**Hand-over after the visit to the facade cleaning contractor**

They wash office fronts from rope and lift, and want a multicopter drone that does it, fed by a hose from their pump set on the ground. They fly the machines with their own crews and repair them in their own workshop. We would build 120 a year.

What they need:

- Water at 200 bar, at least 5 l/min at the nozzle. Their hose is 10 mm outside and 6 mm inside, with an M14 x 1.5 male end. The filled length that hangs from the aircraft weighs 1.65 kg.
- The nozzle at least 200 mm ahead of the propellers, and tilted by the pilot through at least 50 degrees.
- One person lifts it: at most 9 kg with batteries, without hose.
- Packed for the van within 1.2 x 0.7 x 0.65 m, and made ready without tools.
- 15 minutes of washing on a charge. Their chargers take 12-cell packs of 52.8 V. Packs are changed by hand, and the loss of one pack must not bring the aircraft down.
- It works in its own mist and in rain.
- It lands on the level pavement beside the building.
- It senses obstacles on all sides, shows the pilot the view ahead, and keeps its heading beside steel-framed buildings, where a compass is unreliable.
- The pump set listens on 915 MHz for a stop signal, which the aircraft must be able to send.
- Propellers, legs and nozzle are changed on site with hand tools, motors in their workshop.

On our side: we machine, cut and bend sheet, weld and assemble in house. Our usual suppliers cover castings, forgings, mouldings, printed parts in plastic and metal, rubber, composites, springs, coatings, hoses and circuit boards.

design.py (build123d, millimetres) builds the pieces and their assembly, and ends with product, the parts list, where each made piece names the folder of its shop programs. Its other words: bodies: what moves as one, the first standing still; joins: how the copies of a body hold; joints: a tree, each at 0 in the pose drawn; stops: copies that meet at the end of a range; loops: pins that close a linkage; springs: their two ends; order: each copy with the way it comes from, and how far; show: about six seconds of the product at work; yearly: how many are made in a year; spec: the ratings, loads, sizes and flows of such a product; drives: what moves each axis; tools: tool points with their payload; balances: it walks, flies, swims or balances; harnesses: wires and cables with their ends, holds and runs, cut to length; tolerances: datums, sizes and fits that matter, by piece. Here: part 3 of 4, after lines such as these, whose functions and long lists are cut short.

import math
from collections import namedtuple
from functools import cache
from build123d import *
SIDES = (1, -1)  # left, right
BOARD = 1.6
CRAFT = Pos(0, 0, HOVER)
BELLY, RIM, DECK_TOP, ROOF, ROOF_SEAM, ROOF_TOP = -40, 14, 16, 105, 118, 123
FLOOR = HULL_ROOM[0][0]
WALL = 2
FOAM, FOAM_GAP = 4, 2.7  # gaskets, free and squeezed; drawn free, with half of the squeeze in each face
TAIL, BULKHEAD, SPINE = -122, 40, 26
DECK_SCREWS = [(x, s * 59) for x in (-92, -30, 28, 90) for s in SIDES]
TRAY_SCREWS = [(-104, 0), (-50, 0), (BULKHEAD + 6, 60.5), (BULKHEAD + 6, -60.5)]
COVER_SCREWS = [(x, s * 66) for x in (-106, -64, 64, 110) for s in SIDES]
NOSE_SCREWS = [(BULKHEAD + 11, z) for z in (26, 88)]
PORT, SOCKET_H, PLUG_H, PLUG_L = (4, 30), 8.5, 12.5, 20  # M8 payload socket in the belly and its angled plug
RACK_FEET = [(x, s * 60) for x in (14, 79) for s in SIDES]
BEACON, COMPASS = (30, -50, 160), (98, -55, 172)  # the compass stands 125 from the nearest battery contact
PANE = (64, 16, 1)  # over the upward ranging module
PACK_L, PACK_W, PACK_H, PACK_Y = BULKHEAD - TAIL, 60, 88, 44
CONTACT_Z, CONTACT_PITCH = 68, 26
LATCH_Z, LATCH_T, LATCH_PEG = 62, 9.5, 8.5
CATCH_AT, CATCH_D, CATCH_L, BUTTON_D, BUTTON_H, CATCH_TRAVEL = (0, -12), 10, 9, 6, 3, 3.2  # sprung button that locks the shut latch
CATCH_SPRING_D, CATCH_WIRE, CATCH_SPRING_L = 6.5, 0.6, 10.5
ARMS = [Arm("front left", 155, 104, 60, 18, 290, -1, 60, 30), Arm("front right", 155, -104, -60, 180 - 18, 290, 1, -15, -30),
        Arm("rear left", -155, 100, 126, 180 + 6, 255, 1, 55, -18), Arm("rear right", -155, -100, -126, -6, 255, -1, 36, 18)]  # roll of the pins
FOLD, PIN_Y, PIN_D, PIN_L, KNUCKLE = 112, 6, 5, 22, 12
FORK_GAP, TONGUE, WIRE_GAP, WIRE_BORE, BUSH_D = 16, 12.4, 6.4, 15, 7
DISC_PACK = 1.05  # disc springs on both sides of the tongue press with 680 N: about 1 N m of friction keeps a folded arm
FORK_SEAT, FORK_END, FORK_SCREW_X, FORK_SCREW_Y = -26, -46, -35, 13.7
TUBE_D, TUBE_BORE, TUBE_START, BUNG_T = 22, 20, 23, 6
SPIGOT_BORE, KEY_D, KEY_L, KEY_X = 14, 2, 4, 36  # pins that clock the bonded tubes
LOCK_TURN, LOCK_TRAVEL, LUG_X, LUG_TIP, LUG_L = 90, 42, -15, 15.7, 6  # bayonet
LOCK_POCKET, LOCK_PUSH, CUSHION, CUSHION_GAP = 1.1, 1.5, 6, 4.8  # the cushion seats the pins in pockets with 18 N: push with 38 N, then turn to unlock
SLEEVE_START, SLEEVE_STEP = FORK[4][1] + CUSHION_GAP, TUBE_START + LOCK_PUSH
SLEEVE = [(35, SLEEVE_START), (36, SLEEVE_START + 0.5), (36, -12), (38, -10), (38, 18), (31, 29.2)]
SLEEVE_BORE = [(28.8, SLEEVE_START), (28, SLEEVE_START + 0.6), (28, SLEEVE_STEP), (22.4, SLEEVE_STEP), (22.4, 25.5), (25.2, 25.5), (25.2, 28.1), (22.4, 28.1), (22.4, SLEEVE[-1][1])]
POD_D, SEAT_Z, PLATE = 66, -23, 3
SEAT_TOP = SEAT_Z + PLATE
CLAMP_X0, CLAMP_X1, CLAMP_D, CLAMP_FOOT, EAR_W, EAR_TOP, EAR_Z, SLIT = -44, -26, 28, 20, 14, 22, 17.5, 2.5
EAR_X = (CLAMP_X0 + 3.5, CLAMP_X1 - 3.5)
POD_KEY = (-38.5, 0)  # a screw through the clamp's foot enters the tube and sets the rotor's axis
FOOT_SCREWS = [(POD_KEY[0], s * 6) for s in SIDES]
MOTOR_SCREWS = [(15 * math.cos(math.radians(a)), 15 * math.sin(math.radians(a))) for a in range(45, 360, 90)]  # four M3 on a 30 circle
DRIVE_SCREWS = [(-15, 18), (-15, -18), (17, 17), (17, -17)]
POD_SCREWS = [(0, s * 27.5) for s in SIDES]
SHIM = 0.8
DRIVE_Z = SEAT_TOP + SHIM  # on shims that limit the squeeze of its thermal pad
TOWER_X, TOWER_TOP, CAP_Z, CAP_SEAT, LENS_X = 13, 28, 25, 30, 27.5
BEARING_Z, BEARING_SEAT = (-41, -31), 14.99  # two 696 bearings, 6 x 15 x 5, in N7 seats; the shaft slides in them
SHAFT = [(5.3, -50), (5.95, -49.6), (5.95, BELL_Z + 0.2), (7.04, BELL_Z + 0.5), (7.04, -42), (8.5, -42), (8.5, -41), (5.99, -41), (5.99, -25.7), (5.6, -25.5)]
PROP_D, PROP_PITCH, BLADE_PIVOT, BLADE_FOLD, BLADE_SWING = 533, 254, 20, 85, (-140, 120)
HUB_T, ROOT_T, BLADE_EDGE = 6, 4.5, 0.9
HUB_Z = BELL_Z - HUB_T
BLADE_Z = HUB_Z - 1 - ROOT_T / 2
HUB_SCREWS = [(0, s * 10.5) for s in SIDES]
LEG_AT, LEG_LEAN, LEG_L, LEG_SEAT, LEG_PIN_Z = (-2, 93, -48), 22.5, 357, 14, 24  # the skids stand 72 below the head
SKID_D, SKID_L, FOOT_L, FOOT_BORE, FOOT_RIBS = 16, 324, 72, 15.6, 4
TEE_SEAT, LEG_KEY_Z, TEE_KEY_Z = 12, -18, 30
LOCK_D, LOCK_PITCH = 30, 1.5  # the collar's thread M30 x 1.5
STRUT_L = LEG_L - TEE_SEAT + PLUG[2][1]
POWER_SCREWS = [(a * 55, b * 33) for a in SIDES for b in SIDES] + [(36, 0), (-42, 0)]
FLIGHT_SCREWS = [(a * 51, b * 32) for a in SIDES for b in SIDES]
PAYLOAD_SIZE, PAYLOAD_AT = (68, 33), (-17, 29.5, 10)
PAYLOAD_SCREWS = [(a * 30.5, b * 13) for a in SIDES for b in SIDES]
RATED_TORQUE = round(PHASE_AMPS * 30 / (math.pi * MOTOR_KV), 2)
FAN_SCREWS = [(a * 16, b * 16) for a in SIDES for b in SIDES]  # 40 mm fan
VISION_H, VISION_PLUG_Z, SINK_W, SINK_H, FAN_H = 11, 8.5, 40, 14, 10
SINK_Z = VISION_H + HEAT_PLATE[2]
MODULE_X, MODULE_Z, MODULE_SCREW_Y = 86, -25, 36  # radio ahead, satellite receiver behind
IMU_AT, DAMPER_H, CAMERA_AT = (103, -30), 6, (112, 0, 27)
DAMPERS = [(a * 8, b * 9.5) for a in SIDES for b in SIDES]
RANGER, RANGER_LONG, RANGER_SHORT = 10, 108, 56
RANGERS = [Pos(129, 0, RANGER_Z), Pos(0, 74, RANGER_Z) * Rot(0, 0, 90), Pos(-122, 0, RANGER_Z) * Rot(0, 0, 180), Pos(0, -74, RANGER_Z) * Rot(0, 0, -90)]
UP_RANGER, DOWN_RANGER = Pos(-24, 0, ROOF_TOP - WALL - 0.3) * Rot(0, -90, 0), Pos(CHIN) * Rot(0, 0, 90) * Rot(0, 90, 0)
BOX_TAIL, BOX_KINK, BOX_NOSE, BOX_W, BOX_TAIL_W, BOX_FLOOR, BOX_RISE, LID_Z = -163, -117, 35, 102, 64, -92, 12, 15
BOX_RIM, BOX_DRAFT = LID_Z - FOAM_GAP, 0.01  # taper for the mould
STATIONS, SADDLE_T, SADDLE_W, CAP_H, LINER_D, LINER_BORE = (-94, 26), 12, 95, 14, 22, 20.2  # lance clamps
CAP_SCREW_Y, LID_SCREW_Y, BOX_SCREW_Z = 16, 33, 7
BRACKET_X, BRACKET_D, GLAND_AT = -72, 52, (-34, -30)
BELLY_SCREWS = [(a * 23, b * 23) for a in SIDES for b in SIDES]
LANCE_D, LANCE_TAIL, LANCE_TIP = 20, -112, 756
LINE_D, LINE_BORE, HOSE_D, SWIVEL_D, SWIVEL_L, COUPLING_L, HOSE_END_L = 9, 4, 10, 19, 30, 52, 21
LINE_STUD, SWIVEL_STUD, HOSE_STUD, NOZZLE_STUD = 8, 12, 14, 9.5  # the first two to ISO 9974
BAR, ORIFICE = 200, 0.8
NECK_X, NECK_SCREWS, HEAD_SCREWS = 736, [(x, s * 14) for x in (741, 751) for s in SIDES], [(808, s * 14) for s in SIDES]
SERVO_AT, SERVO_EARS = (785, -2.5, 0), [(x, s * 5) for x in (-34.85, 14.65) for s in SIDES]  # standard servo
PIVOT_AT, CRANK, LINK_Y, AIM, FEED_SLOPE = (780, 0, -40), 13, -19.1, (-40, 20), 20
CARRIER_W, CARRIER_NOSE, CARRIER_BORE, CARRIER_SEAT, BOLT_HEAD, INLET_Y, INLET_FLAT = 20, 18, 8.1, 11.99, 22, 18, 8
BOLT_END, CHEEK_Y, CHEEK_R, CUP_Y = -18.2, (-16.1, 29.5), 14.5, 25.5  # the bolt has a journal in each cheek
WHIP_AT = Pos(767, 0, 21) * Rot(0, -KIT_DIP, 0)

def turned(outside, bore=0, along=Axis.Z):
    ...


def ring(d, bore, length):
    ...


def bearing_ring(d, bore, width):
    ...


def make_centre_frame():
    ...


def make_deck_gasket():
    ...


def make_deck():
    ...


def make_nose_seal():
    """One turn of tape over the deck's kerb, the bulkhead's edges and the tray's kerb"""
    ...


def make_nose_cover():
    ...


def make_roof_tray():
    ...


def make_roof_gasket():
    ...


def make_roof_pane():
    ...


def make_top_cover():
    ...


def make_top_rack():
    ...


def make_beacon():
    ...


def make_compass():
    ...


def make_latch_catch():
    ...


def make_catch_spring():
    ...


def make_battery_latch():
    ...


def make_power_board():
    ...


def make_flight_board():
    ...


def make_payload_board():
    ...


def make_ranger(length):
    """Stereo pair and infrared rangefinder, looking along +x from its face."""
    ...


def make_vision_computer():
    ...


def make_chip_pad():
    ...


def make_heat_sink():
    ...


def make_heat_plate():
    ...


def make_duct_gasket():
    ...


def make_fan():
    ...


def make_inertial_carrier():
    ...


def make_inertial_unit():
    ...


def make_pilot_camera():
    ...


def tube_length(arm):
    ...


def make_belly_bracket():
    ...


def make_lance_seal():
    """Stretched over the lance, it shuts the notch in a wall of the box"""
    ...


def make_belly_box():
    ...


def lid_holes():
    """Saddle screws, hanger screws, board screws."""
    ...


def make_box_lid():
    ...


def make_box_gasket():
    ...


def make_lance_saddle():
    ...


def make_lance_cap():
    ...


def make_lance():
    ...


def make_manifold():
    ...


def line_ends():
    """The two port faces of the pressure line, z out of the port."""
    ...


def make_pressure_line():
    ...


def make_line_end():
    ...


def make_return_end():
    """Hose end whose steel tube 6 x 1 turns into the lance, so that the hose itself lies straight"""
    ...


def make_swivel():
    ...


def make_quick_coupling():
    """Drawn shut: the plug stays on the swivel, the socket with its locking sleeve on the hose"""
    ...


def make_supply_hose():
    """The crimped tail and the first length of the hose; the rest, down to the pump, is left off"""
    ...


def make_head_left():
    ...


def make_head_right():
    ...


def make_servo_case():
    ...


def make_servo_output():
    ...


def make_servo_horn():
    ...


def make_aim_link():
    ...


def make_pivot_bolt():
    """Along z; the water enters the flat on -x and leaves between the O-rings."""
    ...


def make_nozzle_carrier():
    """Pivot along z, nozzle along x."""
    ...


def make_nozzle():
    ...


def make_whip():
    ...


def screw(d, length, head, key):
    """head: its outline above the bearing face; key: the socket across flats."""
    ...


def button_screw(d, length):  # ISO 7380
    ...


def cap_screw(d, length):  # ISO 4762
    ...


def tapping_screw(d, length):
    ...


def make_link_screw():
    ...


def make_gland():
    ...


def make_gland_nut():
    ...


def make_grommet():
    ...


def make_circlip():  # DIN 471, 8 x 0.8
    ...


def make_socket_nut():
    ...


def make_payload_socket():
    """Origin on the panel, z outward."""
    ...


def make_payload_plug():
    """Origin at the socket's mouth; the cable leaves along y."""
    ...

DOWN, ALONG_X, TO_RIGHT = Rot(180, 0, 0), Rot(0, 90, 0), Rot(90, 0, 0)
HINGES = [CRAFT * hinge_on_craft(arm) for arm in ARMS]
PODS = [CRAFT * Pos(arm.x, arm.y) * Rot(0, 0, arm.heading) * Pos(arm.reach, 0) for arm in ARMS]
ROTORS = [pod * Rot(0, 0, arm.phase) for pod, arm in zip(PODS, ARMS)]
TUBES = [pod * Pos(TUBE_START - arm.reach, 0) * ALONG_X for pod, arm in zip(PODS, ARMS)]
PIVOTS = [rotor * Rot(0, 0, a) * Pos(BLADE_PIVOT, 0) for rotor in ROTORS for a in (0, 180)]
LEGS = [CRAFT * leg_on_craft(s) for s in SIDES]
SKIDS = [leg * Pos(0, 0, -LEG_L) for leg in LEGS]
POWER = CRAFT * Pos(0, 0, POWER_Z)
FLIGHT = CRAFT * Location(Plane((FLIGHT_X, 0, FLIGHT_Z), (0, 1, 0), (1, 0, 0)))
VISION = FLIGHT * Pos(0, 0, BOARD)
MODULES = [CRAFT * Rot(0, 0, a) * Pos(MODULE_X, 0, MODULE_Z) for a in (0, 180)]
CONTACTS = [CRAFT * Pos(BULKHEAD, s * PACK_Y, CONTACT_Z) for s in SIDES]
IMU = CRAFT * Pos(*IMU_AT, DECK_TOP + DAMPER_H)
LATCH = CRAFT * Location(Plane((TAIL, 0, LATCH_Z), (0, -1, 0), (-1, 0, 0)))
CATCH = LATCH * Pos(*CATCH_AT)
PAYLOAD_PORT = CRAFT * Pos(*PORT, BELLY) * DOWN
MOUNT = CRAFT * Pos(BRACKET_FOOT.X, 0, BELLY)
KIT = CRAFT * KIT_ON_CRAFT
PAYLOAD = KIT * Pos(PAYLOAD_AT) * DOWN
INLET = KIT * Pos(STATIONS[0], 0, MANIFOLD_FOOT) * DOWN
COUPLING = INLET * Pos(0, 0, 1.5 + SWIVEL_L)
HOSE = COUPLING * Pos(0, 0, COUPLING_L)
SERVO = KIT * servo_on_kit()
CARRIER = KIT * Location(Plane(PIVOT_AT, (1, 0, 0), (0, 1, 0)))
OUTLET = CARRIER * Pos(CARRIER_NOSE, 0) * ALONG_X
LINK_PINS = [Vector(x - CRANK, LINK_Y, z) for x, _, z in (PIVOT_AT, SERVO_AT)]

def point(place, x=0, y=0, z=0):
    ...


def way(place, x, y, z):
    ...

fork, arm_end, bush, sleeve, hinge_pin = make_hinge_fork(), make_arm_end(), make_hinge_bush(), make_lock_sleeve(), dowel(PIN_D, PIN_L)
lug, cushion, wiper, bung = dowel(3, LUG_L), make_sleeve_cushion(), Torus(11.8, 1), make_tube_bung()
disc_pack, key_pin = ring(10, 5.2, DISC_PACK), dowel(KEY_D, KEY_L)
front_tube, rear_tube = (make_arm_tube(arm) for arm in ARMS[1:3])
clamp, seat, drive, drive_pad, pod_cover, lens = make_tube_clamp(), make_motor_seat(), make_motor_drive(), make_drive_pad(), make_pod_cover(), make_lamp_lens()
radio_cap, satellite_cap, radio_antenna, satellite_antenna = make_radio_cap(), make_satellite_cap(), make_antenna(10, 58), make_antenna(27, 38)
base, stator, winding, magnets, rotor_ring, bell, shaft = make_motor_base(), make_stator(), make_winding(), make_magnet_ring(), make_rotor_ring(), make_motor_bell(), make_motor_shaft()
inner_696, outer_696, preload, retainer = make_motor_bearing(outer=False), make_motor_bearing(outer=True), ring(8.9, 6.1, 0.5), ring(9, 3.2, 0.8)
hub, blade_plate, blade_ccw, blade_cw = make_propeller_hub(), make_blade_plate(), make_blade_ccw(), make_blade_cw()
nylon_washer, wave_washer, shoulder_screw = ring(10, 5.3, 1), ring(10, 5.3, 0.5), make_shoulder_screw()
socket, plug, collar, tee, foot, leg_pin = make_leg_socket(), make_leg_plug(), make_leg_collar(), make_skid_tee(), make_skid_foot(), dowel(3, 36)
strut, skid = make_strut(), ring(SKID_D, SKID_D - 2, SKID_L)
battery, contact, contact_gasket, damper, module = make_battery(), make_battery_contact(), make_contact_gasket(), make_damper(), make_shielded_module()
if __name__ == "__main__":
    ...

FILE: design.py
    long_ranger, short_ranger = make_ranger(RANGER_LONG), make_ranger(RANGER_SHORT)
    saddle, cap, liner, line_seal = make_lance_saddle(), make_lance_cap(), ring(LINER_D, LINER_BORE, SADDLE_T), ring(13, 8, 1)
    inner_128, outer_128, o_ring, link_screw = bearing_ring(9.3, 8, 3.5), bearing_ring(12, 9.7, 3.5), Torus(3.6, 0.5), make_link_screw()
    tap_22, tap_29 = tapping_screw(2.2, 6.5), tapping_screw(2.9, 9.5)
    m3x6, m3x8, m3x10, m4x10 = button_screw(3, 6), button_screw(3, 8), button_screw(3, 10), button_screw(4, 10)
    m2x6, m25x5, m25x8, m25x10, m25x14, m3x12, m3x30, m4x25, m4x30 = (cap_screw(*size) for size in ((2, 6), (2.5, 5), (2.5, 8), (2.5, 10), (2.5, 14), (3, 12), (3, 30), (4, 25), (4, 30)))
    sunk_m3x10, insert_m3, spacer, shim = screw(3, 10, [(3, -1.86), (6.72, 0)], 2), turned([(4, -6), (4, 0)], 3), ring(5, 2.7, LID_Z - PAYLOAD_AT[2]), ring(5, 2.7, SHIM)
    assembly = Compound(children=[
        CRAFT * make_centre_frame(),  # Centre frame-1
        CRAFT * Pos(0, 0, RIM - (FOAM_GAP + FOAM) / 2) * make_deck_gasket(),  # Deck gasket-1
        CRAFT * make_deck(),  # Deck-1
        CRAFT * make_nose_cover(),  # Nose cover-1
        CRAFT * make_nose_seal(),  # Nose seal-1
        CRAFT * make_roof_tray(),  # Roof tray-1
        CRAFT * Pos(0, 0, ROOF_SEAM + (FOAM_GAP - FOAM) / 2) * make_roof_gasket(),  # Roof gasket-1
        CRAFT * make_top_cover(),  # Top cover-1
        CRAFT * Pos(UP_RANGER.position.X, 0, ROOF_TOP - PANE[2]) * make_roof_pane(),  # Roof pane-1
        CRAFT * make_top_rack(),  # Top rack-1
        CRAFT * Pos(BEACON) * make_beacon(),  # Beacon-1
        CRAFT * Pos(COMPASS) * make_compass(),  # Compass-1
        CRAFT * Pos(*COMPASS[:2], ROOF_TOP - WALL) * make_grommet(),  # Grommet-1
        *[CRAFT * Pos(x, y, RIM - 1) * tap_29 for x, y in DECK_SCREWS],  # Deck screw
        *[CRAFT * Pos(x, y, ROOF + WALL) * tap_29 for x, y in TRAY_SCREWS],  # Tray screw
        *[CRAFT * Pos(x, y, ROOF_SEAM + WALL) * tap_29 for x, y in COVER_SCREWS],  # Cover screw
        *[CRAFT * Pos(x, y, ROOF_TOP - WALL) * DOWN * tap_29 for x, y in RACK_FEET],  # Rack screw
        *[CRAFT * Pos(x, s * 68.5, z) * Rot(-90 * s, 0, 0) * tap_29 for s in SIDES for x, z in NOSE_SCREWS],  # Nose screw
        *[CRAFT * Pos(BULKHEAD, s * PACK_Y, DECK_TOP) * battery for s in SIDES],  # Battery
        *[at * contact for at in CONTACTS],  # Battery contact
        *[at * Pos(-(FOAM_GAP + FOAM) / 2, 0) * ALONG_X * contact_gasket for at in CONTACTS],  # Contact gasket
        *[at * Pos(9, 0, s * CONTACT_PITCH / 2) * ALONG_X * tap_22 for at in CONTACTS for s in SIDES],  # Contact screw
        LATCH * make_battery_latch(),  # Battery latch-1
        CATCH * make_latch_catch(),  # Latch catch-1
        CATCH * Pos(0, 0, -CATCH_L - CATCH_TRAVEL) * make_catch_spring(),  # Catch spring-1
        LATCH * turned([(5, -8), (5, 0)], 4),  # Latch insert-1
        LATCH * Pos(0, 0, LATCH_T) * wave_washer,  # Latch wave washer-1
        LATCH * shoulder_screw,  # Latch screw-1
        POWER * make_power_board(),  # Power board-1
        *[POWER * Pos(x, y, BOARD) * tap_22 for x, y in POWER_SCREWS],  # Power board screw
        MODULES[0] * module,  # Radio module-1
        MODULES[1] * module,  # Satellite receiver-1
        *[at * Pos(0, s * MODULE_SCREW_Y, BOARD) * tap_22 for at in MODULES for s in SIDES],  # Module screw
        FLIGHT * make_flight_board(),  # Flight board-1
        *[VISION * Pos(x, y) * tap_22 for x, y in FLIGHT_SCREWS],  # Flight board screw
        VISION * make_vision_computer(),  # Vision computer-1
        *[FLIGHT * Pos(x, y) * DOWN * m3x6 for x, y in FAN_SCREWS],  # Vision screw
        VISION * Pos(0, 0, VISION_H - 1) * make_chip_pad(),  # Chip thermal pad-1
        VISION * Pos(0, 0, VISION_H) * make_heat_plate(),  # Heat plate-1
        VISION * Pos(0, 0, SINK_Z + (FOAM_GAP - FOAM) / 2) * make_duct_gasket(),  # Duct gasket-1
        VISION * Pos(0, 0, SINK_Z) * make_heat_sink(),  # Heat sink-1
        VISION * Pos(0, 0, SINK_Z + SINK_H) * make_fan(),  # Fan-1
        *[VISION * Pos(x, y, SINK_Z + SINK_H + FAN_H) * m3x30 for x, y in FAN_SCREWS],  # Sink screw
        *[IMU * Pos(x, y, -DAMPER_H) * damper for x, y in DAMPERS],  # Damper
        IMU * make_inertial_carrier(),  # Inertial carrier-1
        IMU * Pos(0, 0, PLATE) * make_inertial_unit(),  # Inertial unit-1
        CRAFT * Pos(CAMERA_AT) * make_pilot_camera(),  # Pilot camera-1
        *[CRAFT * Pos(CAMERA_AT) * Pos(2.5, s * 9.5) * ALONG_X * m2x6 for s in SIDES],  # Camera screw
        *[CRAFT * at * long_ranger for at in RANGERS],  # Wide ranging module
        *[CRAFT * at * short_ranger for at in (UP_RANGER, DOWN_RANGER)],  # Narrow ranging module
        *[at * fork for at in HINGES],  # Hinge fork
        *[at * Pos(FORK_SCREW_X, s * FORK_SCREW_Y) * Rot(-90 * s, 0, 0) * m3x6 for at in HINGES for s in SIDES],  # Fork screw
        *[at * arm_end for at in HINGES],  # Arm end
        *[at * Pos(0, PIN_Y) * Rot(a, 0, 0) * Pos(0, 0, TONGUE / 2) * bush for at in HINGES for a in (0, 180)],  # Hinge bush
        *[at * Pos(0, PIN_Y) * Rot(a, 0, 0) * Pos(0, 0, FORK_GAP / 2 - DISC_PACK) * disc_pack for at in HINGES for a in (0, 180)],  # Hinge disc spring
        *[at * Pos(0, PIN_Y, -PIN_L / 2) * hinge_pin for at in HINGES],  # Hinge pin
        *[at * Rot(a, 0, 0) * Pos(LUG_X, 0, LUG_TIP - LUG_L) * lug for at in HINGES for a in (0, 180)],  # Bayonet pin
        *[at * Pos(SLEEVE_START + 0.2 - CUSHION, 0) * ALONG_X * cushion for at in HINGES],  # Sleeve cushion
        *[at * sleeve for at in HINGES],  # Lock sleeve
        *[at * Pos((SLEEVE_BORE[5][1] + SLEEVE_BORE[6][1]) / 2, 0) * ALONG_X * wiper for at in HINGES],  # Wiper O-ring
        *[at * front_tube for at in TUBES[:2]],  # Front arm tube
        *[at * rear_tube for at in TUBES[2:]],  # Rear arm tube
        *[at * Pos(TUBE_D / 2 - KEY_L - 0.1, 0, KEY_X - TUBE_START) * ALONG_X * key_pin for at in TUBES],  # Arm key pin
        *[at * Pos(CLAMP_X1 - 1.5 * BUNG_T, 0) * ALONG_X * bung for at in PODS],  # Tube bung
        *[at * clamp for at in PODS],  # Tube clamp
        *[at * Pos(x, -EAR_W / 2, EAR_Z) * TO_RIGHT * m3x12 for at in PODS for x in EAR_X],  # Clamp screw
        *[at * Pos(0, 0, SEAT_Z) * seat for at in PODS],  # Motor seat
        *[at * Pos(x, y, SEAT_Z) * DOWN * m3x10 for at in PODS for x, y in FOOT_SCREWS],  # Seat screw
        *[at * Pos(*POD_KEY, SEAT_Z) * DOWN * m25x14 for at in PODS],  # Key screw
        *[at * Pos(x, y, SEAT_TOP) * sunk_m3x10 for at in PODS for x, y in MOTOR_SCREWS],  # Motor screw
        *[at * Pos(0, 0, DRIVE_Z - 1) * drive_pad for at in PODS],  # Drive thermal pad
        *[at * Pos(x, y, SEAT_TOP) * shim for at in PODS for x, y in DRIVE_SCREWS],  # Drive shim
        *[at * Pos(0, 0, DRIVE_Z) * drive for at in PODS],  # Motor drive board
        *[at * Pos(x, y, DRIVE_Z + BOARD) * m25x5 for at in PODS for x, y in DRIVE_SCREWS],  # Drive screw
        *[at * pod_cover for at in PODS],  # Pod cover
        *[at * Pos(x, y, SEAT_TOP + 5) * m25x8 for at in PODS for x, y in POD_SCREWS],  # Pod screw
        *[at * Pos(LENS_X, 0) * lens for at in PODS],  # Lamp lens
        *[at * Pos(TOWER_X, 0, TOWER_TOP) * radio_antenna for at in PODS[:2]],  # Radio antenna
        *[at * Pos(TOWER_X, 0, TOWER_TOP) * satellite_antenna for at in PODS[2:]],  # Satellite antenna
        *[at * Pos(TOWER_X, 0, CAP_Z) * radio_cap for at in PODS[:2]],  # Radio cap
        *[at * Pos(TOWER_X, 0, CAP_Z) * satellite_cap for at in PODS[2:]],  # Satellite cap
        *[at * base for at in PODS],  # Motor base
        *[at * stator for at in PODS],  # Stator
        *[at * winding for at in PODS],  # Winding
        *[at * Pos(0, 0, z) * outer_696 for at in PODS for z in BEARING_Z],  # Motor bearing outer
        *[at * Pos(0, 0, z) * inner_696 for at in ROTORS for z in BEARING_Z],  # Motor bearing inner
        *[at * Pos(0, 0, SHAFT[-1][1] - 0.5) * preload for at in ROTORS],  # Preload washer
        *[at * magnets for at in ROTORS],  # Magnet ring
        *[at * rotor_ring for at in ROTORS],  # Rotor ring
        *[at * bell for at in ROTORS],  # Motor bell
        *[at * shaft for at in ROTORS],  # Motor shaft
        *[at * Pos(0, 0, SHAFT[-1][1]) * retainer for at in ROTORS],  # Retainer
        *[at * Pos(0, 0, SHAFT[-1][1] + 0.8) * m3x6 for at in ROTORS],  # Retainer screw
        *[at * Pos(0, 0, HUB_Z) * hub for at in ROTORS],  # Propeller hub
        *[at * Pos(x, y, HUB_Z) * DOWN * m3x10 for at in ROTORS for x, y in HUB_SCREWS],  # Hub screw
        *[at * Pos(0, 0, BLADE_Z) * blade_ccw for k, at in enumerate(PIVOTS) if ARMS[k // 2].spin > 0],  # Anticlockwise propeller blade
        *[at * Pos(0, 0, BLADE_Z) * blade_cw for k, at in enumerate(PIVOTS) if ARMS[k // 2].spin < 0],  # Clockwise propeller blade
        *[at * Pos(0, 0, z) * nylon_washer for at in PIVOTS for z in (HUB_Z - 1, HUB_Z - ROOT_T - 2)],  # Root washer
        *[at * Pos(0, 0, HUB_Z - ROOT_T - 2 - PLATE) * blade_plate for at in ROTORS],  # Propeller plate
        *[at * Pos(0, 0, HUB_Z - 10) * wave_washer for at in PIVOTS],  # Root wave washer
        *[at * Pos(0, 0, HUB_Z) * DOWN * shoulder_screw for at in PIVOTS],  # Root screw
        *[at * socket for at in LEGS],  # Leg socket
        *[at * Pos(-18, 0, LEG_PIN_Z) * ALONG_X * leg_pin for at in LEGS],  # Leg pin
        *[at * plug for at in LEGS],  # Leg plug
        *[at * collar for at in LEGS],  # Leg collar
        *[at * Pos(0, 0, TEE_SEAT) * Rot(0, 0, 90) * strut for at in SKIDS],  # Strut
        *[at * Pos(0, y, z) * TO_RIGHT * key_pin for at in LEGS for y, z in ((TUBE_D / 2 - 0.1, LEG_KEY_Z), (TUBE_D / 2 + 2, TEE_KEY_Z - LEG_L))],  # Strut key pin
        *[at * tee for at in SKIDS],  # Skid tee
        *[at * Pos(-SKID_L / 2, 0) * ALONG_X * skid for at in SKIDS],  # Skid
        *[at * Rot(0, 90 * s, 0) * Pos(0, 0, SKID_L / 2) * foot for at in SKIDS for s in SIDES],  # Skid foot
        MOUNT * make_belly_bracket(),  # Belly bracket-1
        *[MOUNT * Pos(x, y) * DOWN * insert_m3 for x, y in BELLY_SCREWS],  # Belly insert
        *[MOUNT * Pos(x, y, -3) * DOWN * m3x8 for x, y in BELLY_SCREWS],  # Bracket screw
        PAYLOAD_PORT * make_payload_socket(),  # Payload socket-1
        CRAFT * Pos(*PORT, FLOOR) * make_socket_nut(),  # Socket nut-1
        PAYLOAD_PORT * Pos(0, 0, SOCKET_H) * make_payload_plug(),  # Payload plug-1
        KIT * Pos(0, 0, LID_Z) * make_box_lid(),  # Box lid-1
        *[KIT * Pos(x, y, LID_Z) * DOWN * m4x10 for x, y in lid_holes()[1]],  # Hanger screw
        KIT * Pos(0, 0, BOX_RIM + (FOAM_GAP - FOAM) / 2) * make_box_gasket(),  # Box gasket-1
        KIT * make_belly_box(),  # Belly box-1
        *[KIT * Pos(x, s * BOX_W / 2, BOX_SCREW_Z) * Rot(-90 * s, 0, 0) * m3x10 for s in SIDES for x in STATIONS],  # Box screw
        KIT * Pos(*GLAND_AT, LID_Z + PLATE) * make_gland(),  # Cable gland-1
        KIT * Pos(*GLAND_AT, LID_Z - 4) * make_gland_nut(),  # Gland nut-1
        PAYLOAD * make_payload_board(),  # Payload board-1
        *[PAYLOAD * Pos(x, y) * DOWN * spacer for x, y in PAYLOAD_SCREWS],  # Board spacer
        *[PAYLOAD * Pos(x, y, BOARD) * shim for x, y in PAYLOAD_SCREWS],  # Board washer
        *[PAYLOAD * Pos(x, y, BOARD + SHIM) * m25x10 for x, y in PAYLOAD_SCREWS],  # Payload board screw
        *[KIT * Pos(x, 0) * saddle for x in STATIONS],  # Lance saddle
        *[KIT * Pos(x, y, LID_Z + PLATE) * m4x10 for x, y in lid_holes()[0]],  # Saddle screw
        *[KIT * Pos(x, 0) * cap for x in STATIONS],  # Lance cap
        *[KIT * Pos(x - SADDLE_T / 2, 0) * ALONG_X * liner for x in STATIONS],  # Lance liner
        *[KIT * Pos(STATIONS[1], s * CAP_SCREW_Y, -CAP_H) * DOWN * m4x25 for s in SIDES],  # Cap screw
        *[KIT * Pos(STATIONS[0], s * CAP_SCREW_Y, -CAP_H - 4) * DOWN * m4x30 for s in SIDES],  # Manifold screw
        *[KIT * Location(Plane.YZ.offset(x)) * make_lance_seal() for x in (BRACKET_X - PLATE / 2, BOX_NOSE + 0.2 - PLATE)],  # Lance seal
        KIT * make_lance(),  # Lance-1
        KIT * Pos(STATIONS[0], 0) * make_manifold(),  # Manifold-1
        INLET * ring(22, 14, 1.5),  # Inlet seal-1
        INLET * Pos(0, 0, 1.5) * make_swivel(),  # Hose swivel-1
        *[at * Pos(0, 0, -HOSE_STUD - 1) * ring(12, 6, 1) for at in (COUPLING, HOSE)],  # Hose seal
        COUPLING * make_quick_coupling(),  # Quick coupling-1
        HOSE * make_supply_hose(),  # Supply hose-1
        *[KIT * at * line_seal for at in line_ends()],  # Line seal
        KIT * line_ends()[0] * Pos(0, 0, 1) * make_return_end(),  # Return end-1
        KIT * line_ends()[1] * Pos(0, 0, 1) * make_line_end(),  # Line end-1
        KIT * make_pressure_line(),  # Pressure line-1
        KIT * make_head_left(),  # Head left-1
        KIT * make_head_right(),  # Head right-1
        *[KIT * Pos(x, -3, z) * TO_RIGHT * tap_29 for x, z in NECK_SCREWS],  # Neck screw
        *[KIT * Pos(x, -2, z) * TO_RIGHT * tap_22 for x, z in HEAD_SCREWS],  # Head screw
        KIT * WHIP_AT * make_whip(),  # Whip antenna-1
        SERVO * make_servo_case(),  # Servo case-1
        SERVO * make_servo_output(),  # Servo output-1

        SERVO * make_servo_horn(),  # Servo horn-1
        SERVO * Pos(0, 0, SERVO_AT[1] - LINK_Y) * m3x6,  # Horn screw-1
        *[SERVO * Pos(x, y, 2.5) * tap_29 for x, y in SERVO_EARS],  # Servo screw
        KIT * Location(Plane(LINK_PINS[0], LINK_PINS[1] - LINK_PINS[0], (0, -1, 0))) * Pos(0, 0, 0.15) * make_aim_link(),  # Aim link-1
        *[KIT * Pos(pin) * TO_RIGHT * link_screw for pin in LINK_PINS],  # Link screw
        CARRIER * Rot(0, 0, FEED_SLOPE) * make_pivot_bolt(),  # Pivot bolt-1
        *[CARRIER * Pos(0, 0, s * 4.25) * o_ring for s in SIDES],  # Pivot O-ring
        *[CARRIER * Pos(0, 0, z) * inner_128 for z in (CARRIER_W / 2 - 3.5, -CARRIER_W / 2)],  # Pivot bearing inner
        *[CARRIER * Pos(0, 0, z) * outer_128 for z in (CARRIER_W / 2 - 3.5, -CARRIER_W / 2)],  # Pivot bearing outer
        CARRIER * Pos(0, 0, CHEEK_Y[0] - 0.8) * make_circlip(),  # Pivot circlip-1
        CARRIER * Pos(0, 0, BOLT_END - 1) * ring(7, 4, 1),  # Pivot seal-1
        CARRIER * Pos(0, 0, BOLT_END - 1) * DOWN * cap_screw(4, 6),  # Pivot screw-1
        CARRIER * make_nozzle_carrier(),  # Nozzle carrier-1
        OUTLET * ring(16, 10, 1.5),  # Nozzle seal-1
        OUTLET * Pos(0, 0, 1.5) * make_nozzle(),  # Nozzle-1
    ])


# ---------------------------------------------------------------- parts list
GREY, BLACK, ANODISED, RUBBER = "#3a3c3f plastic", "#1b1c1f plastic", "#2b2c2f anodised", "black rubber"
ALUMINIUM, NYLON, STAINLESS = "aluminium 6061-T6", "PA6-GF30", "stainless steel 303"
MADE = [("PA12", GREY, ["Centre frame", "Deck", "Nose cover", "Roof tray", "Top cover", "Battery latch", "Latch catch", "Pod cover", "Radio cap", "Satellite cap", "Skid tee", "Lock sleeve"]),
        ("PA12", BLACK, ["Top rack", "Head left", "Head right"]),
        ("ASA", BLACK, ["Belly box"]),
        ("resin", "#ff3b2a plastic", ["Lamp lens"]),
        ("PC", "clear", ["Roof pane"]),
        (ALUMINIUM, ANODISED, ["Hinge fork", "Arm end", "Tube clamp", "Motor seat", "Motor base", "Motor bell", "Propeller hub", "Propeller plate", "Leg socket", "Leg plug",
                               "Belly bracket", "Box lid", "Lance saddle", "Lance cap", "Heat plate"]),
        ("aluminium 6063-T6", ANODISED, ["Heat sink"]),
        (NYLON, GREY, ["Leg collar"]),
        (NYLON, BLACK, ["Anticlockwise propeller blade", "Clockwise propeller blade"]),
        ("phosphor bronze", "bronze", ["Hinge bush"]),
        ("phenolic laminate", BLACK, ["Lance liner"]),
        ("mild steel S235", "#55575c paint", ["Rotor ring"]),
        ("stainless steel 420", "stainless steel", ["Motor shaft"]),
        (STAINLESS, "stainless steel", ["Manifold"]),
        (STAINLESS, "blackened steel", ["Pivot bolt", "Nozzle carrier"]),
        ("stainless steel 304", "stainless steel", ["Inertial carrier", "Catch spring"]),
        ("phosphor bronze", "#1b1c1f paint", ["Aim link"]),
        ("rubber EPDM", RUBBER, ["Skid foot", "Lance seal", "Tube bung"]),
        ("foam", RUBBER, ["Roof gasket", "Deck gasket", "Duct gasket", "Contact gasket", "Box gasket"]),  # closed-cell EPDM with an adhesive back
        ("silicone", "#8fa3b8 plastic", ["Drive thermal pad"]),
        ("FR4", "#1d5c35 plastic", ["Power board", "Flight board", "Motor drive board", "Payload board"])]  # varnished against spray after test
# Machine screws carry a locking and sealing patch, which their standard names leave out
STANDARD = {"TAPPING 2.9x9.5": ["Deck screw", "Tray screw", "Cover screw", "Rack screw", "Nose screw", "Neck screw", "Servo screw"],
            "TAPPING 2.2x6.5": ["Contact screw", "Power board screw", "Module screw", "Flight board screw", "Head screw"],
            "ISO7380 M3x6": ["Vision screw", "Fork screw", "Retainer screw", "Horn screw"], "ISO7380 M3x8": ["Bracket screw"], "ISO7380 M3x10": ["Seat screw", "Hub screw", "Box screw"],
            "ISO4762 M4x6": ["Pivot screw"], "ISO4762 M2.5x14": ["Key screw"], "ISO7380 M4x10": ["Hanger screw", "Saddle screw"], "ISO10642 M3x10": ["Motor screw"],
            "ISO4762 M2x6": ["Camera screw"], "ISO4762 M2.5x5": ["Drive screw"], "ISO4762 M2.5x8": ["Pod screw"], "ISO4762 M2.5x10": ["Payload board screw"],
            "ISO4762 M3x12": ["Clamp screw"], "ISO4762 M3x30": ["Sink screw"], "ISO4762 M4x25": ["Cap screw"], "ISO4762 M4x30": ["Manifold screw"],
            "ISO2338 5x22": ["Hinge pin"], "ISO2338 2x4": ["Arm key pin", "Strut key pin"], "INSERT M3x6": ["Belly insert"], "INSERT M4x8": ["Latch insert"],
            "NYLON M5": ["Root washer"],
            "ORING 21.6x2": ["Wiper O-ring"], "ORING 6.2x1": ["Pivot O-ring"], "GLAND M12": ["Cable gland"]}


def thread(male, d, pitch, start, end):
    start, end = ([0, 0, v] if isinstance(v, (int, float)) else list(v) for v in (start, end))
    return {"male": male, "d": d, "pitch": pitch, "from": start, "to": end}


def bought(name, material, finish, grams, *threads):
    return {"bought": name, "material": material, "finish": finish, "grams": grams, **({"threads": list(threads)} if threads else {})}


def carbon_tube(d, length, work=""):
    return bought(f"carbon fibre tube {d} x {d - 2}, {length} long{work}", "carbon fibre epoxy", "#2a2b2e plastic", round(math.pi * (d - 1) * length * 0.00155))


DRILLED = ", two holes drilled in line by its maker"
STATOR = "wound brushless motor stator 6012, 24 slots, 130 rpm/V, 52.8 V 1000 W"
SERVO_NAME = "waterproof servo 40 x 20, 7.4 V, metal gears 300:1, magnetic angle sensor, 3 N m"
PIECES = {name: {"folder": name.lower().replace(" ", "_"), "material": material, "finish": finish} for material, finish, names in MADE for name in names}
PIECES |= {name: {"bought": size, **({"finish": "blackened steel", "material": "stainless steel A2"} if "screw" in name else {})} for size, names in STANDARD.items() for name in names}
PIECES |= {
    "Battery": bought("flight battery 12S lithium polymer 52.8 V 274 Wh, in a hard case, with protection and thermistor", "PC-ABS", "#424447 plastic", 1350),
    "Battery contact": bought("battery blade connector, 3 blades, 60 V 40 A", "PBT-GF30", BLACK, 9),
    "Beacon": bought("LED strobe beacon 12 V 2 W, IP67", "PC", BLACK, 26),
    "Compass": bought("potted compass module 5 V, CAN, IP67", "PC", BLACK, 8),
    "Nose seal": bought("self-adhesive closed-cell EPDM foam tape 4 x 3", "foam", RUBBER, 1.5),
    "Payload socket": bought("panel socket M8, 4 poles, 30 V 4 A, IP67, with leads", "brass", "nickel", 5, thread(True, 8, 0.5, 0, -7), thread(False, 8, 1, SOCKET_H - 6.5, SOCKET_H)),
    "Socket nut": bought("panel nut M8 x 0.5", "brass", "nickel", 1.1, thread(False, 8, 0.5, 0, 2.5)),
    "Payload plug": bought("angled plug M8, 4 poles, 30 V 4 A, IP67, moulded on its cable", "PBT-GF30", BLACK, 5, thread(True, 8, 1, 0, -5.5)),
    "Radio module": bought("video and control radio module 2.4 GHz, 5 V 4 W", "FR4", "nickel", 38),
    "Satellite receiver": bought("dual-antenna RTK receiver module 5 V 1.5 W", "FR4", "nickel", 34),
    "Vision computer": bought("vision computer module 12 V 6 W", "FR4", "#1d5c35 plastic", 32, *[thread(False, 3, 0.5, (x, y, 0), (x, y, VISION_H)) for x, y in FAN_SCREWS]),
    "Chip thermal pad": bought("self-adhesive thermal pad 22 x 22 x 1", "acrylic foam", "#8fa3b8 plastic", 1),
    "Fan": bought("axial fan 40 x 40 x 10, 12 V 1 W, IP68", "PBT-GF30", BLACK, 16),
    "Inertial unit": bought("dual inertial sensor module 5 V", "aluminium", "aluminium", 12),
    "Damper": bought("silicone damper 6 x 6", "silicone", "#7f96b0 plastic", 0.2),
    "Pilot camera": bought("pilot camera module 5 V, 145 degrees", "PC", BLACK, 14, *[thread(False, 2, 0.4, (-5, s * 9.5, 0), (0, s * 9.5, 0)) for s in SIDES]),
    "Wide ranging module": bought("stereo and infrared ranging module 108 mm, 5 V, CAN", "aluminium", "#0b0c10 plastic", 24),
    "Narrow ranging module": bought("stereo and infrared ranging module 56 mm, 5 V, CAN", "aluminium", "#0b0c10 plastic", 14),
    "Front arm tube": carbon_tube(TUBE_D, tube_length(ARMS[0]), DRILLED),
    "Rear arm tube": carbon_tube(TUBE_D, tube_length(ARMS[2]), DRILLED),
    "Strut": carbon_tube(TUBE_D, STRUT_L, DRILLED),
    "Skid": carbon_tube(SKID_D, SKID_L),
    "Lance": carbon_tube(LANCE_D, LANCE_TIP - LANCE_TAIL, ", two slots and a hole cut by its maker"),
    "Radio antenna": bought("sleeve dipole antenna 2.4 GHz with coax lead", "FR4", "#1d5c35 plastic", 5),
    "Satellite antenna": bought("helix GNSS antenna 27 mm with coax lead", "PC", "copper", 11),
    "Stator": bought(STATOR, "electrical steel M270-35A", "#4d5a52 paint", 96),
    "Winding": bought(STATOR, "copper", "copper", 43),
    "Magnet ring": bought("rotor magnet ring 63.5 x 60.6 x 12, 28 poles, N45SH", "NdFeB", "nickel", 23),
    "Motor bearing inner": bought("stainless ball bearing 696-2RS 6 x 15 x 5", "stainless steel 440C", "stainless steel", 1.2),
    "Motor bearing outer": bought("stainless ball bearing 696-2RS 6 x 15 x 5", "stainless steel 440C", "stainless steel", 2.7),
    "Preload washer": bought("bearing preload wave washer 8.9 x 6.1, 60 N/mm, free height 1", "stainless spring steel 301", "stainless steel", 0.1),
    **{name: bought("light wave spring washer 10 x 5.3, 40 N/mm, free height 1.2", "stainless spring steel 301", "stainless steel", 0.1) for name in ("Root wave washer", "Latch wave washer")},
    "Retainer": bought("large washer ISO 7093 M3", "stainless steel A2", "stainless steel", 0.4),
    **{name: bought("shoulder screw 5 x 10, M4 x 6, stainless, with locking patch", "stainless steel A2", "stainless steel", 4, thread(True, 4, 0.7, -1, -6)) for name in ("Root screw", "Latch screw")},
    "Link screw": bought("shoulder screw 4 x 2.3, M3, stainless, with locking patch", "stainless steel A2", "stainless steel", 0.8, thread(True, 3, 0.5, 0, -4)),
    "Bayonet pin": bought("grooved pin DIN 1473 3 x 6", "stainless steel A2", "stainless steel", 0.3),
    "Hinge disc spring": bought("disc spring pack 10 x 5.2, two nested, 3400 N/mm, free height 1.25", "stainless spring steel 301", "stainless steel", 0.45),
    "Sleeve cushion": bought(f"self-adhesive closed-cell silicone foam washer 36 x 28 x {CUSHION}, 15 N/mm", "foam", RUBBER, 1),
    "Pivot circlip": bought("circlip DIN 471 8 x 0.8", "stainless spring steel 301", "stainless steel", 0.2) | {"flexible": True},
    "Leg pin": bought("grooved pin ISO 8740 3 x 36", "stainless steel A2", "stainless steel", 2),
    "Grommet": bought("rubber grommet for an 8 mm hole, 8 x 3, 2 mm panel", "rubber EPDM", RUBBER, 0.4),
    "Gland nut": bought("gland lock nut M12 x 1.5", "PA6", BLACK, 0.7, thread(False, 12, 1.5, 0, 4)),
    "Board spacer": bought("spacer sleeve 5 x 2.7 x 5", "PA6", BLACK, 0.1),
    **{name: bought("spacer washer 5 x 2.7 x 0.8", "stainless steel A2", "stainless steel", 0.1) for name in ("Drive shim", "Board washer")},
    "Hose seal": bought("copper sealing washer 12 x 6 x 1", "copper", "copper", 0.8),
    "Inlet seal": bought("bonded seal M14, 400 bar", "stainless steel 316", "stainless steel", 2),
    "Nozzle seal": bought("bonded seal M10, 400 bar", "stainless steel 316", "stainless steel", 1),
    "Line seal": bought("bonded seal M8, 400 bar", "stainless steel 316", "stainless steel", 0.6),
    "Pivot seal": bought("bonded seal M4, 400 bar", "stainless steel 316", "stainless steel", 0.2),
    "Hose swivel": bought("inline swivel M14 x 1.5, 300 bar", "stainless steel 316", "stainless steel", 58, thread(True, 14, 1.5, 0, -SWIVEL_STUD), thread(False, 14, 1.5, SWIVEL_L - HOSE_STUD - 1, SWIVEL_L)),
    "Quick coupling": bought("quick coupling M14 x 1.5 with hand-locked sleeve, 300 bar", "stainless steel 316", "stainless steel", 120,
                             thread(True, 14, 1.5, 0, -HOSE_STUD), thread(False, 14, 1.5, COUPLING_L - HOSE_STUD - 1, COUPLING_L)),
    "Supply hose": bought("aramid-braided supply hose DN6 with crimped stud M14 x 1.5, 250 bar", "TPU", RUBBER, 56, thread(True, 14, 1.5, 0, -HOSE_STUD)),
    "Line end": bought("hose end DN4, swivel stud M8 x 1, 300 bar", "stainless steel 316", "blackened steel", 11, thread(True, 8, 1, 0, -LINE_STUD)),
    "Return end": bought("hose end DN4 with a 180 degree tube, swivel stud M8 x 1, 300 bar", "stainless steel 316", "stainless steel", 23, thread(True, 8, 1, 0, -LINE_STUD)),
    "Pressure line": bought("aramid-braided thermoplastic hose DN4 with chafe sleeve, 300 bar", "TPU", RUBBER, 58) | {"flexible": True},
    "Nozzle": bought(f"flat fan nozzle 25 degrees, orifice {ORIFICE}, M10 x 1, 300 bar", "stainless steel 420", "#d8ccb4 paint", 18, thread(True, 10, 1, 0, -NOZZLE_STUD)),
    "Whip antenna": bought("whip antenna 915 MHz with coax lead", "PC", BLACK, 5),
    "Servo case": bought(SERVO_NAME, "aluminium", BLACK, 60),
    "Servo output": bought(SERVO_NAME, "stainless steel", "stainless steel", 1, thread(False, 3, 0.5, 10, 15.4)),
    "Servo horn": bought("servo horn with 25-tooth spline, 13 mm", "aluminium", "aluminium", 2, thread(False, 3, 0.5, (CRANK, 0, 12.2), (CRANK, 0, 16.6))),
    "Pivot bearing inner": bought("stainless ball bearing MR128-2RS 8 x 12 x 3.5", "stainless steel 440C", "stainless steel", 0.4),
    "Pivot bearing outer": bought("stainless ball bearing MR128-2RS 8 x 12 x 3.5", "stainless steel 440C", "stainless steel", 0.7)}
PIECES["Cable gland"]["finish"] = BLACK
for name in ("Hinge pin", "Arm key pin", "Strut key pin"):
    PIECES[name] |= {"material": "stainless steel A2", "finish": "stainless steel"}
PIECES["Leg socket"]["threads"] = [thread(True, LOCK_D, LOCK_PITCH, 0, 9)]
PIECES["Leg collar"]["threads"] = [thread(False, LOCK_D, LOCK_PITCH, 1, 11)]


def some(name, count=1, lot=0):
    """The copies of a piece in one lot, such as the four motor screws of the third arm."""
    return [f"{name}-{lot * count + j + 1}" for j in range(count)]


def put(copies, place, direction, travel=30):
    return {"put": [copies] if isinstance(copies, str) else copies, "from": way(place, *direction), "travel": travel}


def group(name, first, *steps):
    return {"group": name, "steps": [{"put": [first]}, *steps]}


def hinge(name, on, place, axis=(0, 0, 1), **more):
    return {"name": name, "type": "hinge", "on": on, "moves": name, "at": point(place), "axis": way(place, *axis), **more}


FORE, AFT, LEFT, RIGHT, ABOVE, BELOW = (1, 0, 0), (-1, 0, 0), (0, 1, 0), (0, -1, 0), (0, 0, 1), (0, 0, -1)
bodies, joins, joints, stops, drives = {"airframe": ["Centre frame-1"]}, [], [], [], []
order = [{"put": ["Centre frame-1"]}, put(some("Belly insert", 4), CRAFT, BELOW), put("Payload socket-1", CRAFT, BELOW), put("Socket nut-1", CRAFT, ABOVE, 60), put("Narrow ranging module-2", CRAFT, BELOW),
         put(["Power board-1", "Radio module-1", "Satellite receiver-1"], CRAFT, ABOVE, 60), put(some("Power board screw", 6) + some("Module screw", 4), CRAFT, ABOVE, 60)]
pod_steps, propeller_steps, stowed = [], [], {}
UNLATCHED = -(LOCK_POCKET + LOCK_PUSH) / 2  # a sleeve pushed in until its pins have left their pockets

# ---------------------------------------------------------------- arms, motors, propellers
for k, (arm, root, pod, rotor) in enumerate(zip(ARMS, HINGES, PODS, ROTORS)):
    n = k + 1
    tube, antenna, dome = (f"{name}-{k % 2 + 1}" for name in (("Front arm tube", "Radio antenna", "Radio cap") if k < 2 else ("Rear arm tube", "Satellite antenna", "Satellite cap")))
    blades = some(("Anticlockwise" if arm.spin > 0 else "Clockwise") + " propeller blade", 2, k // 2)
    inners, outers, bushes, washers = some("Motor bearing inner", 2, k), some("Motor bearing outer", 2, k), some("Hinge bush", 2, k), some("Root washer", 4, k)
    lugs, discs = some("Bayonet pin", 2, k), some("Hinge disc spring", 2, k)
    fold, lock, spin = f"{arm.name} arm", f"{arm.name} sleeve", f"{arm.name} rotor"
    bodies[fold] = [f"{name}-{n}" for name in ("Arm end", "Arm key pin", "Key screw", "Tube bung", "Tube clamp", "Motor seat", "Drive thermal pad", "Motor drive board", "Pod cover", "Lamp lens", "Motor base", "Stator", "Winding")]
    bodies[fold] += [tube, antenna, dome, *outers, *bushes, *some("Clamp screw", 2, k), *some("Seat screw", 2, k), *some("Motor screw", 4, k), *some("Drive shim", 4, k), *some("Drive screw", 4, k), *some("Pod screw", 2, k)]
    bodies[lock] = [f"Lock sleeve-{n}", f"Wiper O-ring-{n}"]
    bodies[spin] = [f"{name}-{n}" for name in ("Motor bell", "Rotor ring", "Magnet ring", "Motor shaft", "Preload washer", "Retainer", "Retainer screw", "Propeller hub", "Propeller plate")]
    bodies[spin] += [*inners, *washers, *some("Hub screw", 2, k), *some("Root wave washer", 2, k), *some("Root screw", 2, k)]
    joins += [[f"Hinge fork-{n}", "Centre frame-1", "glue"], [f"Sleeve cushion-{n}", f"Hinge fork-{n}", "glue"], [f"Hinge pin-{n}", f"Hinge fork-{n}", "press"], *[[b, f"Arm end-{n}", "press"] for b in bushes],
              [tube, f"Arm end-{n}", "glue"], [f"Arm key pin-{n}", f"Arm end-{n}", "press"], [f"Tube clamp-{n}", tube, "clamp"], [f"Tube bung-{n}", tube, "press"], [f"Stator-{n}", f"Motor base-{n}", "glue"],
              *[[piece, f"Pod cover-{n}", "glue"] for piece in (antenna, dome, f"Lamp lens-{n}")],
              [f"Rotor ring-{n}", f"Motor bell-{n}", "glue"], [f"Magnet ring-{n}", f"Rotor ring-{n}", "glue"], [f"Motor shaft-{n}", f"Motor bell-{n}", "press"],
              *[[outer, f"Motor base-{n}", "press"] for outer in outers], *[[pin, f"Hinge fork-{n}", "press"] for pin in lugs]]
    ready = {f"{lock}.turn": LOCK_TURN, f"{lock}.slide": LOCK_TRAVEL, spin: arm.spin * (90 + arm.stow - arm.phase), f"{arm.name} blade 1": BLADE_FOLD, f"{arm.name} blade 2": -BLADE_FOLD}
    stowed |= ready
    joints += [hinge(fold, "airframe", root * Pos(0, PIN_Y), range=[0, FOLD], after=ready, holds_by=[discs[0], bushes[0]]),
               hinge(lock, fold, root, FORE, range={"slide": [-LOCK_PUSH, arm.reach + CLAMP_X0 - SLEEVE[-1][1]], "turn": [0, LOCK_TURN]},
                     after={f"{lock}.slide": UNLATCHED, f"{lock}.turn": LOCK_TURN}, holds_by=[f"Wiper O-ring-{n}", tube]) | {"type": "turn-slide"},
               hinge(spin, fold, rotor * Pos(0, 0, BEARING_Z[1]), (0, 0, arm.spin))]
    for j, blade in enumerate(blades):
        bodies[f"{arm.name} blade {j + 1}"] = [blade]
        joints.append(hinge(f"{arm.name} blade {j + 1}", spin, PIVOTS[2 * k + j] * Pos(0, 0, BLADE_Z), range=sorted(arm.spin * a for a in BLADE_SWING), holds_by=[washers[2 * j + 1], blade]))
    stops.append({"joint": fold, "at": 0, "between": [f"Arm end-{n}", f"Hinge fork-{n}"]})
    drives.append({"joint": spin, "by": [f"Stator-{n}", f"Magnet ring-{n}"], "rated": RATED_TORQUE, "peak": 1.3, "speed": 4700 * 6, "brake": False})
    order += [group(f"bell {n}", f"Motor bell-{n}", put(f"Motor shaft-{n}", pod, ABOVE), put(f"Rotor ring-{n}", pod, ABOVE), put(f"Magnet ring-{n}", pod, ABOVE)),
              group(f"motor {n}", f"Motor base-{n}", put([f"Stator-{n}", f"Winding-{n}"], pod, BELOW),
                    put([inners[0], outers[0]], pod, BELOW), put([inners[1], outers[1]], pod, ABOVE), put(f"@bell {n}", pod, BELOW), put(f"Preload washer-{n}", pod, ABOVE),
                    put(f"Retainer-{n}", pod, ABOVE), put(f"Retainer screw-{n}", pod, ABOVE), put(f"Motor seat-{n}", pod, ABOVE), put(some("Motor screw", 4, k), pod, ABOVE),
                    put(f"Tube clamp-{n}", pod, ABOVE), put(some("Seat screw", 2, k), pod, BELOW, 40), put(f"Drive thermal pad-{n}", pod, ABOVE, 50),
                    put(some("Drive shim", 4, k), pod, ABOVE, 50), put(f"Motor drive board-{n}", pod, ABOVE, 50), put(some("Drive screw", 4, k), pod, ABOVE, 50)),
              group(f"sleeve {n}", f"Lock sleeve-{n}", put(f"Wiper O-ring-{n}", root, FORE)),
              group(f"arm {n}", f"Arm end-{n}", put(bushes[0], root, ABOVE), put(bushes[1], root, BELOW), put(discs[0], root, ABOVE), put(discs[1], root, BELOW),
                    put(f"Hinge fork-{n}", root, AFT), put(f"Hinge pin-{n}", root, ABOVE), put(f"Sleeve cushion-{n}", root, FORE, 80), put(lugs[0], root, ABOVE), put(lugs[1], root, BELOW),
                    put(tube, root, FORE), put(f"Arm key pin-{n}", pod, BELOW),
                    put(f"@sleeve {n}", root, FORE, arm.reach + 10) | {"turn": {"at": point(root), "axis": way(root, *FORE), "angle": LOCK_TURN}},  # pushed onto its cushion while it turns
                    put(f"@motor {n}", pod, FORE), put(f"Key screw-{n}", pod, BELOW, 40), put(some("Clamp screw", 2, k), pod, RIGHT, 45)),
              put(f"@arm {n}", root, FORE), *[put(s, root, side) for s, side in zip(some("Fork screw", 2, k), (LEFT, RIGHT))], put(f"Tube bung-{n}", pod, FORE, 12)]
    pod_steps += [group(f"pod {n}", f"Pod cover-{n}", {"put": [f"Lamp lens-{n}"], "path": [[8 * v for v in way(pod, *AFT)], [0, 0, -45]]}, put(antenna, pod, ABOVE), put(dome, pod, ABOVE, 70)),
                  put(f"@pod {n}", pod, ABOVE, 50), put(some("Pod screw", 2, k), pod, ABOVE, 120)]
    propeller_steps += [group(f"propeller {n}", f"Propeller hub-{n}", put(washers[::2], pod, BELOW), put(blades, pod, BELOW), put(washers[1::2], pod, BELOW),
                              put(f"Propeller plate-{n}", pod, BELOW), put(some("Root wave washer", 2, k), pod, BELOW), put(some("Root screw", 2, k), pod, BELOW)),
                        put(f"@propeller {n}", pod, BELOW), put(some("Hub screw", 2, k), pod, BELOW)]

# ---------------------------------------------------------------- upper body and legs
joins += [*[[insert, "Centre frame-1", "press"] for insert in some("Belly insert", 4)], ["Latch insert-1", "Deck-1", "press"],  # knurled and set hot
          ["Narrow ranging module-2", "Centre frame-1", "glue"], *[[m, "Roof tray-1", "glue"] for m in some("Wide ranging module", 4) + ["Narrow ranging module-1"]],
          *[[d, other, "snap"] for d in some("Damper", 4) for other in ("Deck-1", "Inertial carrier-1")], ["Inertial unit-1", "Inertial carrier-1", "glue"], ["Beacon-1", "Top rack-1", "glue"],
          ["Compass-1", "Top rack-1", "glue"], ["Roof pane-1", "Top cover-1", "glue"], *[[soft, "Heat plate-1", "glue"] for soft in ("Chip thermal pad-1", "Duct gasket-1")],
          ["Deck gasket-1", "Centre frame-1", "glue"], *[[seal, "Deck-1", "glue"] for seal in ("Nose seal-1", *some("Contact gasket", 2))]]
bodies |= {"battery latch": ["Battery latch-1"], "latch catch": ["Latch catch-1"]}
joints += [hinge("battery latch", "airframe", LATCH, range=[0, 90], after={"latch catch": CATCH_TRAVEL}, holds_by=["Latch catch-1", "Battery latch-1"]),
           hinge("latch catch", "airframe", CATCH, BELOW, range=[0, CATCH_TRAVEL]) | {"type": "slide"}]
stops += [*[{"joint": "battery latch", "at": a, "between": ["Battery latch-1", "Deck-1"]} for a in (0, 90)],
          *[{"joint": "latch catch", "at": at, "between": ["Latch catch-1", other]} for at, other in ((0, "Battery latch-1"), (CATCH_TRAVEL, "Deck-1"))]]
springs = [{"copy": "Catch spring-1", "from": ["airframe", point(CATCH, z=-CATCH_L - CATCH_TRAVEL)], "to": ["latch catch", point(CATCH, z=CATCH_SPRING_L - CATCH_L - CATCH_TRAVEL)]}]
order += [*pod_steps,
          group("deck", "Deck-1", put("Latch insert-1", CRAFT, AFT), put(some("Battery contact", 2), CRAFT, FORE, 100), put(some("Contact screw", 4), CRAFT, FORE, 90),
                put(some("Contact gasket", 2), CRAFT, AFT, PACK_L + 10), put(some("Damper", 4), CRAFT, ABOVE, 100), put("Inertial carrier-1", CRAFT, ABOVE, 100), put("Inertial unit-1", CRAFT, ABOVE, 100),
                {"put": ["Pilot camera-1"], "path": [[-19, 0, 0], [0, 0, 100]]}, put(some("Camera screw", 2), CRAFT, FORE)),
          put("Deck gasket-1", CRAFT, ABOVE), put("@deck", CRAFT, ABOVE), put(some("Deck screw", 8), CRAFT, ABOVE, 110),
          group("avionics", "Flight board-1", put("Vision computer-1", CRAFT, FORE), put(some("Vision screw", 4), CRAFT, AFT), put("Chip thermal pad-1", CRAFT, FORE),
                put("Heat plate-1", CRAFT, FORE), put("Duct gasket-1", CRAFT, FORE), put("Heat sink-1", CRAFT, FORE), put("Fan-1", CRAFT, FORE), put(some("Sink screw", 4), CRAFT, FORE, 40)),
          put("@avionics", CRAFT, ABOVE, 100), put(some("Flight board screw", 4), CRAFT, FORE, 80),
          group("roof", "Roof tray-1", put(some("Wide ranging module", 4) + ["Narrow ranging module-1"], CRAFT, ABOVE)),
          put("@roof", CRAFT, ABOVE), put(some("Tray screw", 4), CRAFT, ABOVE), put("Roof gasket-1", CRAFT, ABOVE),
          group("top", "Top cover-1", put(["Roof pane-1", "Grommet-1"], CRAFT, ABOVE), put("Top rack-1", CRAFT, ABOVE), put(some("Rack screw", 4), CRAFT, BELOW),
                put(["Beacon-1", "Compass-1"], CRAFT, ABOVE, 60)),
          put("@top", CRAFT, ABOVE), put(some("Cover screw", 8), CRAFT, ABOVE, 100),
          put("Nose seal-1", CRAFT, FORE, 110), put("Nose cover-1", CRAFT, FORE, 110), put(some("Nose screw", 2), CRAFT, LEFT), put(some("Nose screw", 2, 1), CRAFT, RIGHT)]
for k, (side, leg) in enumerate(zip(("left", "right"), LEGS)):
    n, feet, keys = k + 1, some("Skid foot", 2, k), some("Strut key pin", 2, k)
    joins += [[f"Leg socket-{n}", "Centre frame-1", "glue"], [f"Leg pin-{n}", f"Leg socket-{n}", "press"], [f"Strut-{n}", f"Leg plug-{n}", "glue"],
              [f"Strut-{n}", f"Skid tee-{n}", "glue"], [f"Skid-{n}", f"Skid tee-{n}", "glue"], [keys[0], f"Leg plug-{n}", "press"], [keys[1], f"Skid tee-{n}", "glue"], *[[f, f"Skid-{n}", "press"] for f in feet]]
    order += [put(f"Leg socket-{n}", leg, BELOW), put(f"Leg pin-{n}", leg, FORE, 45),
              group(f"leg {n}", f"Leg plug-{n}", put(f"Strut-{n}", leg, BELOW), put(keys[0], leg, LEFT), put(f"Leg collar-{n}", leg, BELOW, LEG_L + 5), put(f"Skid tee-{n}", leg, BELOW),
                    put(keys[1], leg, LEFT), put(f"Skid-{n}", leg, FORE, SKID_L), put(feet[0], leg, FORE, FOOT_L), put(feet[1], leg, AFT, FOOT_L)),
              put(f"@leg {n}", leg, BELOW, 45)]
    bodies[f"{side} battery"] = [f"Battery-{n}"]
    joints.append(hinge(f"{side} battery", "airframe", CONTACTS[k], AFT, range=[0, PACK_L + 10], comes_out=True, after={"latch catch": CATCH_TRAVEL, "battery latch": 90}) | {"type": "slide"})
    stops.append({"joint": f"{side} battery", "at": 0, "between": [f"Battery-{n}", "Deck-1"]})

# ---------------------------------------------------------------- washing kit
bodies |= {"nozzle aim": ["Servo output-1", "Servo horn-1", "Horn screw-1", "Link screw-2"], "aim link": ["Aim link-1"],
           "nozzle": ["Nozzle carrier-1", "Nozzle-1", "Nozzle seal-1", "Link screw-1", *some("Pivot bearing outer", 2)]}
joints += [hinge("nozzle aim", "airframe", SERVO * Pos(0, 0, 11), range=list(AIM)), hinge("aim link", "nozzle aim", KIT * Pos(LINK_PINS[1]), RIGHT), hinge("nozzle", "airframe", CARRIER, BELOW)]
drives.append({"joint": "nozzle aim", "by": ["Servo case-1", "Servo output-1"], "rated": 2, "peak": 3, "speed": 60, "brake": False})
joins += [*[[liner, "Lance-1", "glue"] for liner in some("Lance liner", 2)], ["Lance cap-2", "Lance liner-2", "clamp"], ["Head right-1", "Lance-1", "clamp"],
          ["Box gasket-1", "Box lid-1", "glue"], *[[seal, "Lance-1", "press"] for seal in some("Lance seal", 2)],
          *[[end, "Pressure line-1", "crimp"] for end in ("Return end-1", "Line end-1")], *[[outer, "Nozzle carrier-1", "press"] for outer in some("Pivot bearing outer", 2)]]
order += [put("Belly bracket-1", CRAFT, BELOW), put(some("Bracket screw", 4), CRAFT, BELOW, 80),
          group("carrier", "Nozzle carrier-1", put(["Pivot bearing inner-1", "Pivot bearing outer-1"], KIT, LEFT),  # each bearing is pressed by its outer ring, the bare carrier on the anvil
                put(["Pivot bearing inner-2", "Pivot bearing outer-2"], KIT, RIGHT), put("Nozzle seal-1", KIT, FORE), put("Nozzle-1", KIT, FORE)),
          group("pivot", "Pivot bolt-1", put(some("Pivot O-ring", 2), KIT, RIGHT), put("@carrier", KIT, RIGHT)),  # a slip fit; the O-rings pass the first bearing's ground bore in silicone grease
          group("head", "Head left-1", put(["Servo case-1", "Servo output-1"], KIT, RIGHT), put(some("Servo screw", 4), KIT, RIGHT), put("@pivot", KIT, RIGHT, 55),
                put("Servo horn-1", KIT, RIGHT), put("Horn screw-1", KIT, RIGHT), put("Aim link-1", KIT, RIGHT), put(some("Link screw", 2), KIT, RIGHT), put("Whip antenna-1", KIT, RIGHT, 40),
                put("Line seal-2", KIT * line_ends()[1], ABOVE)),
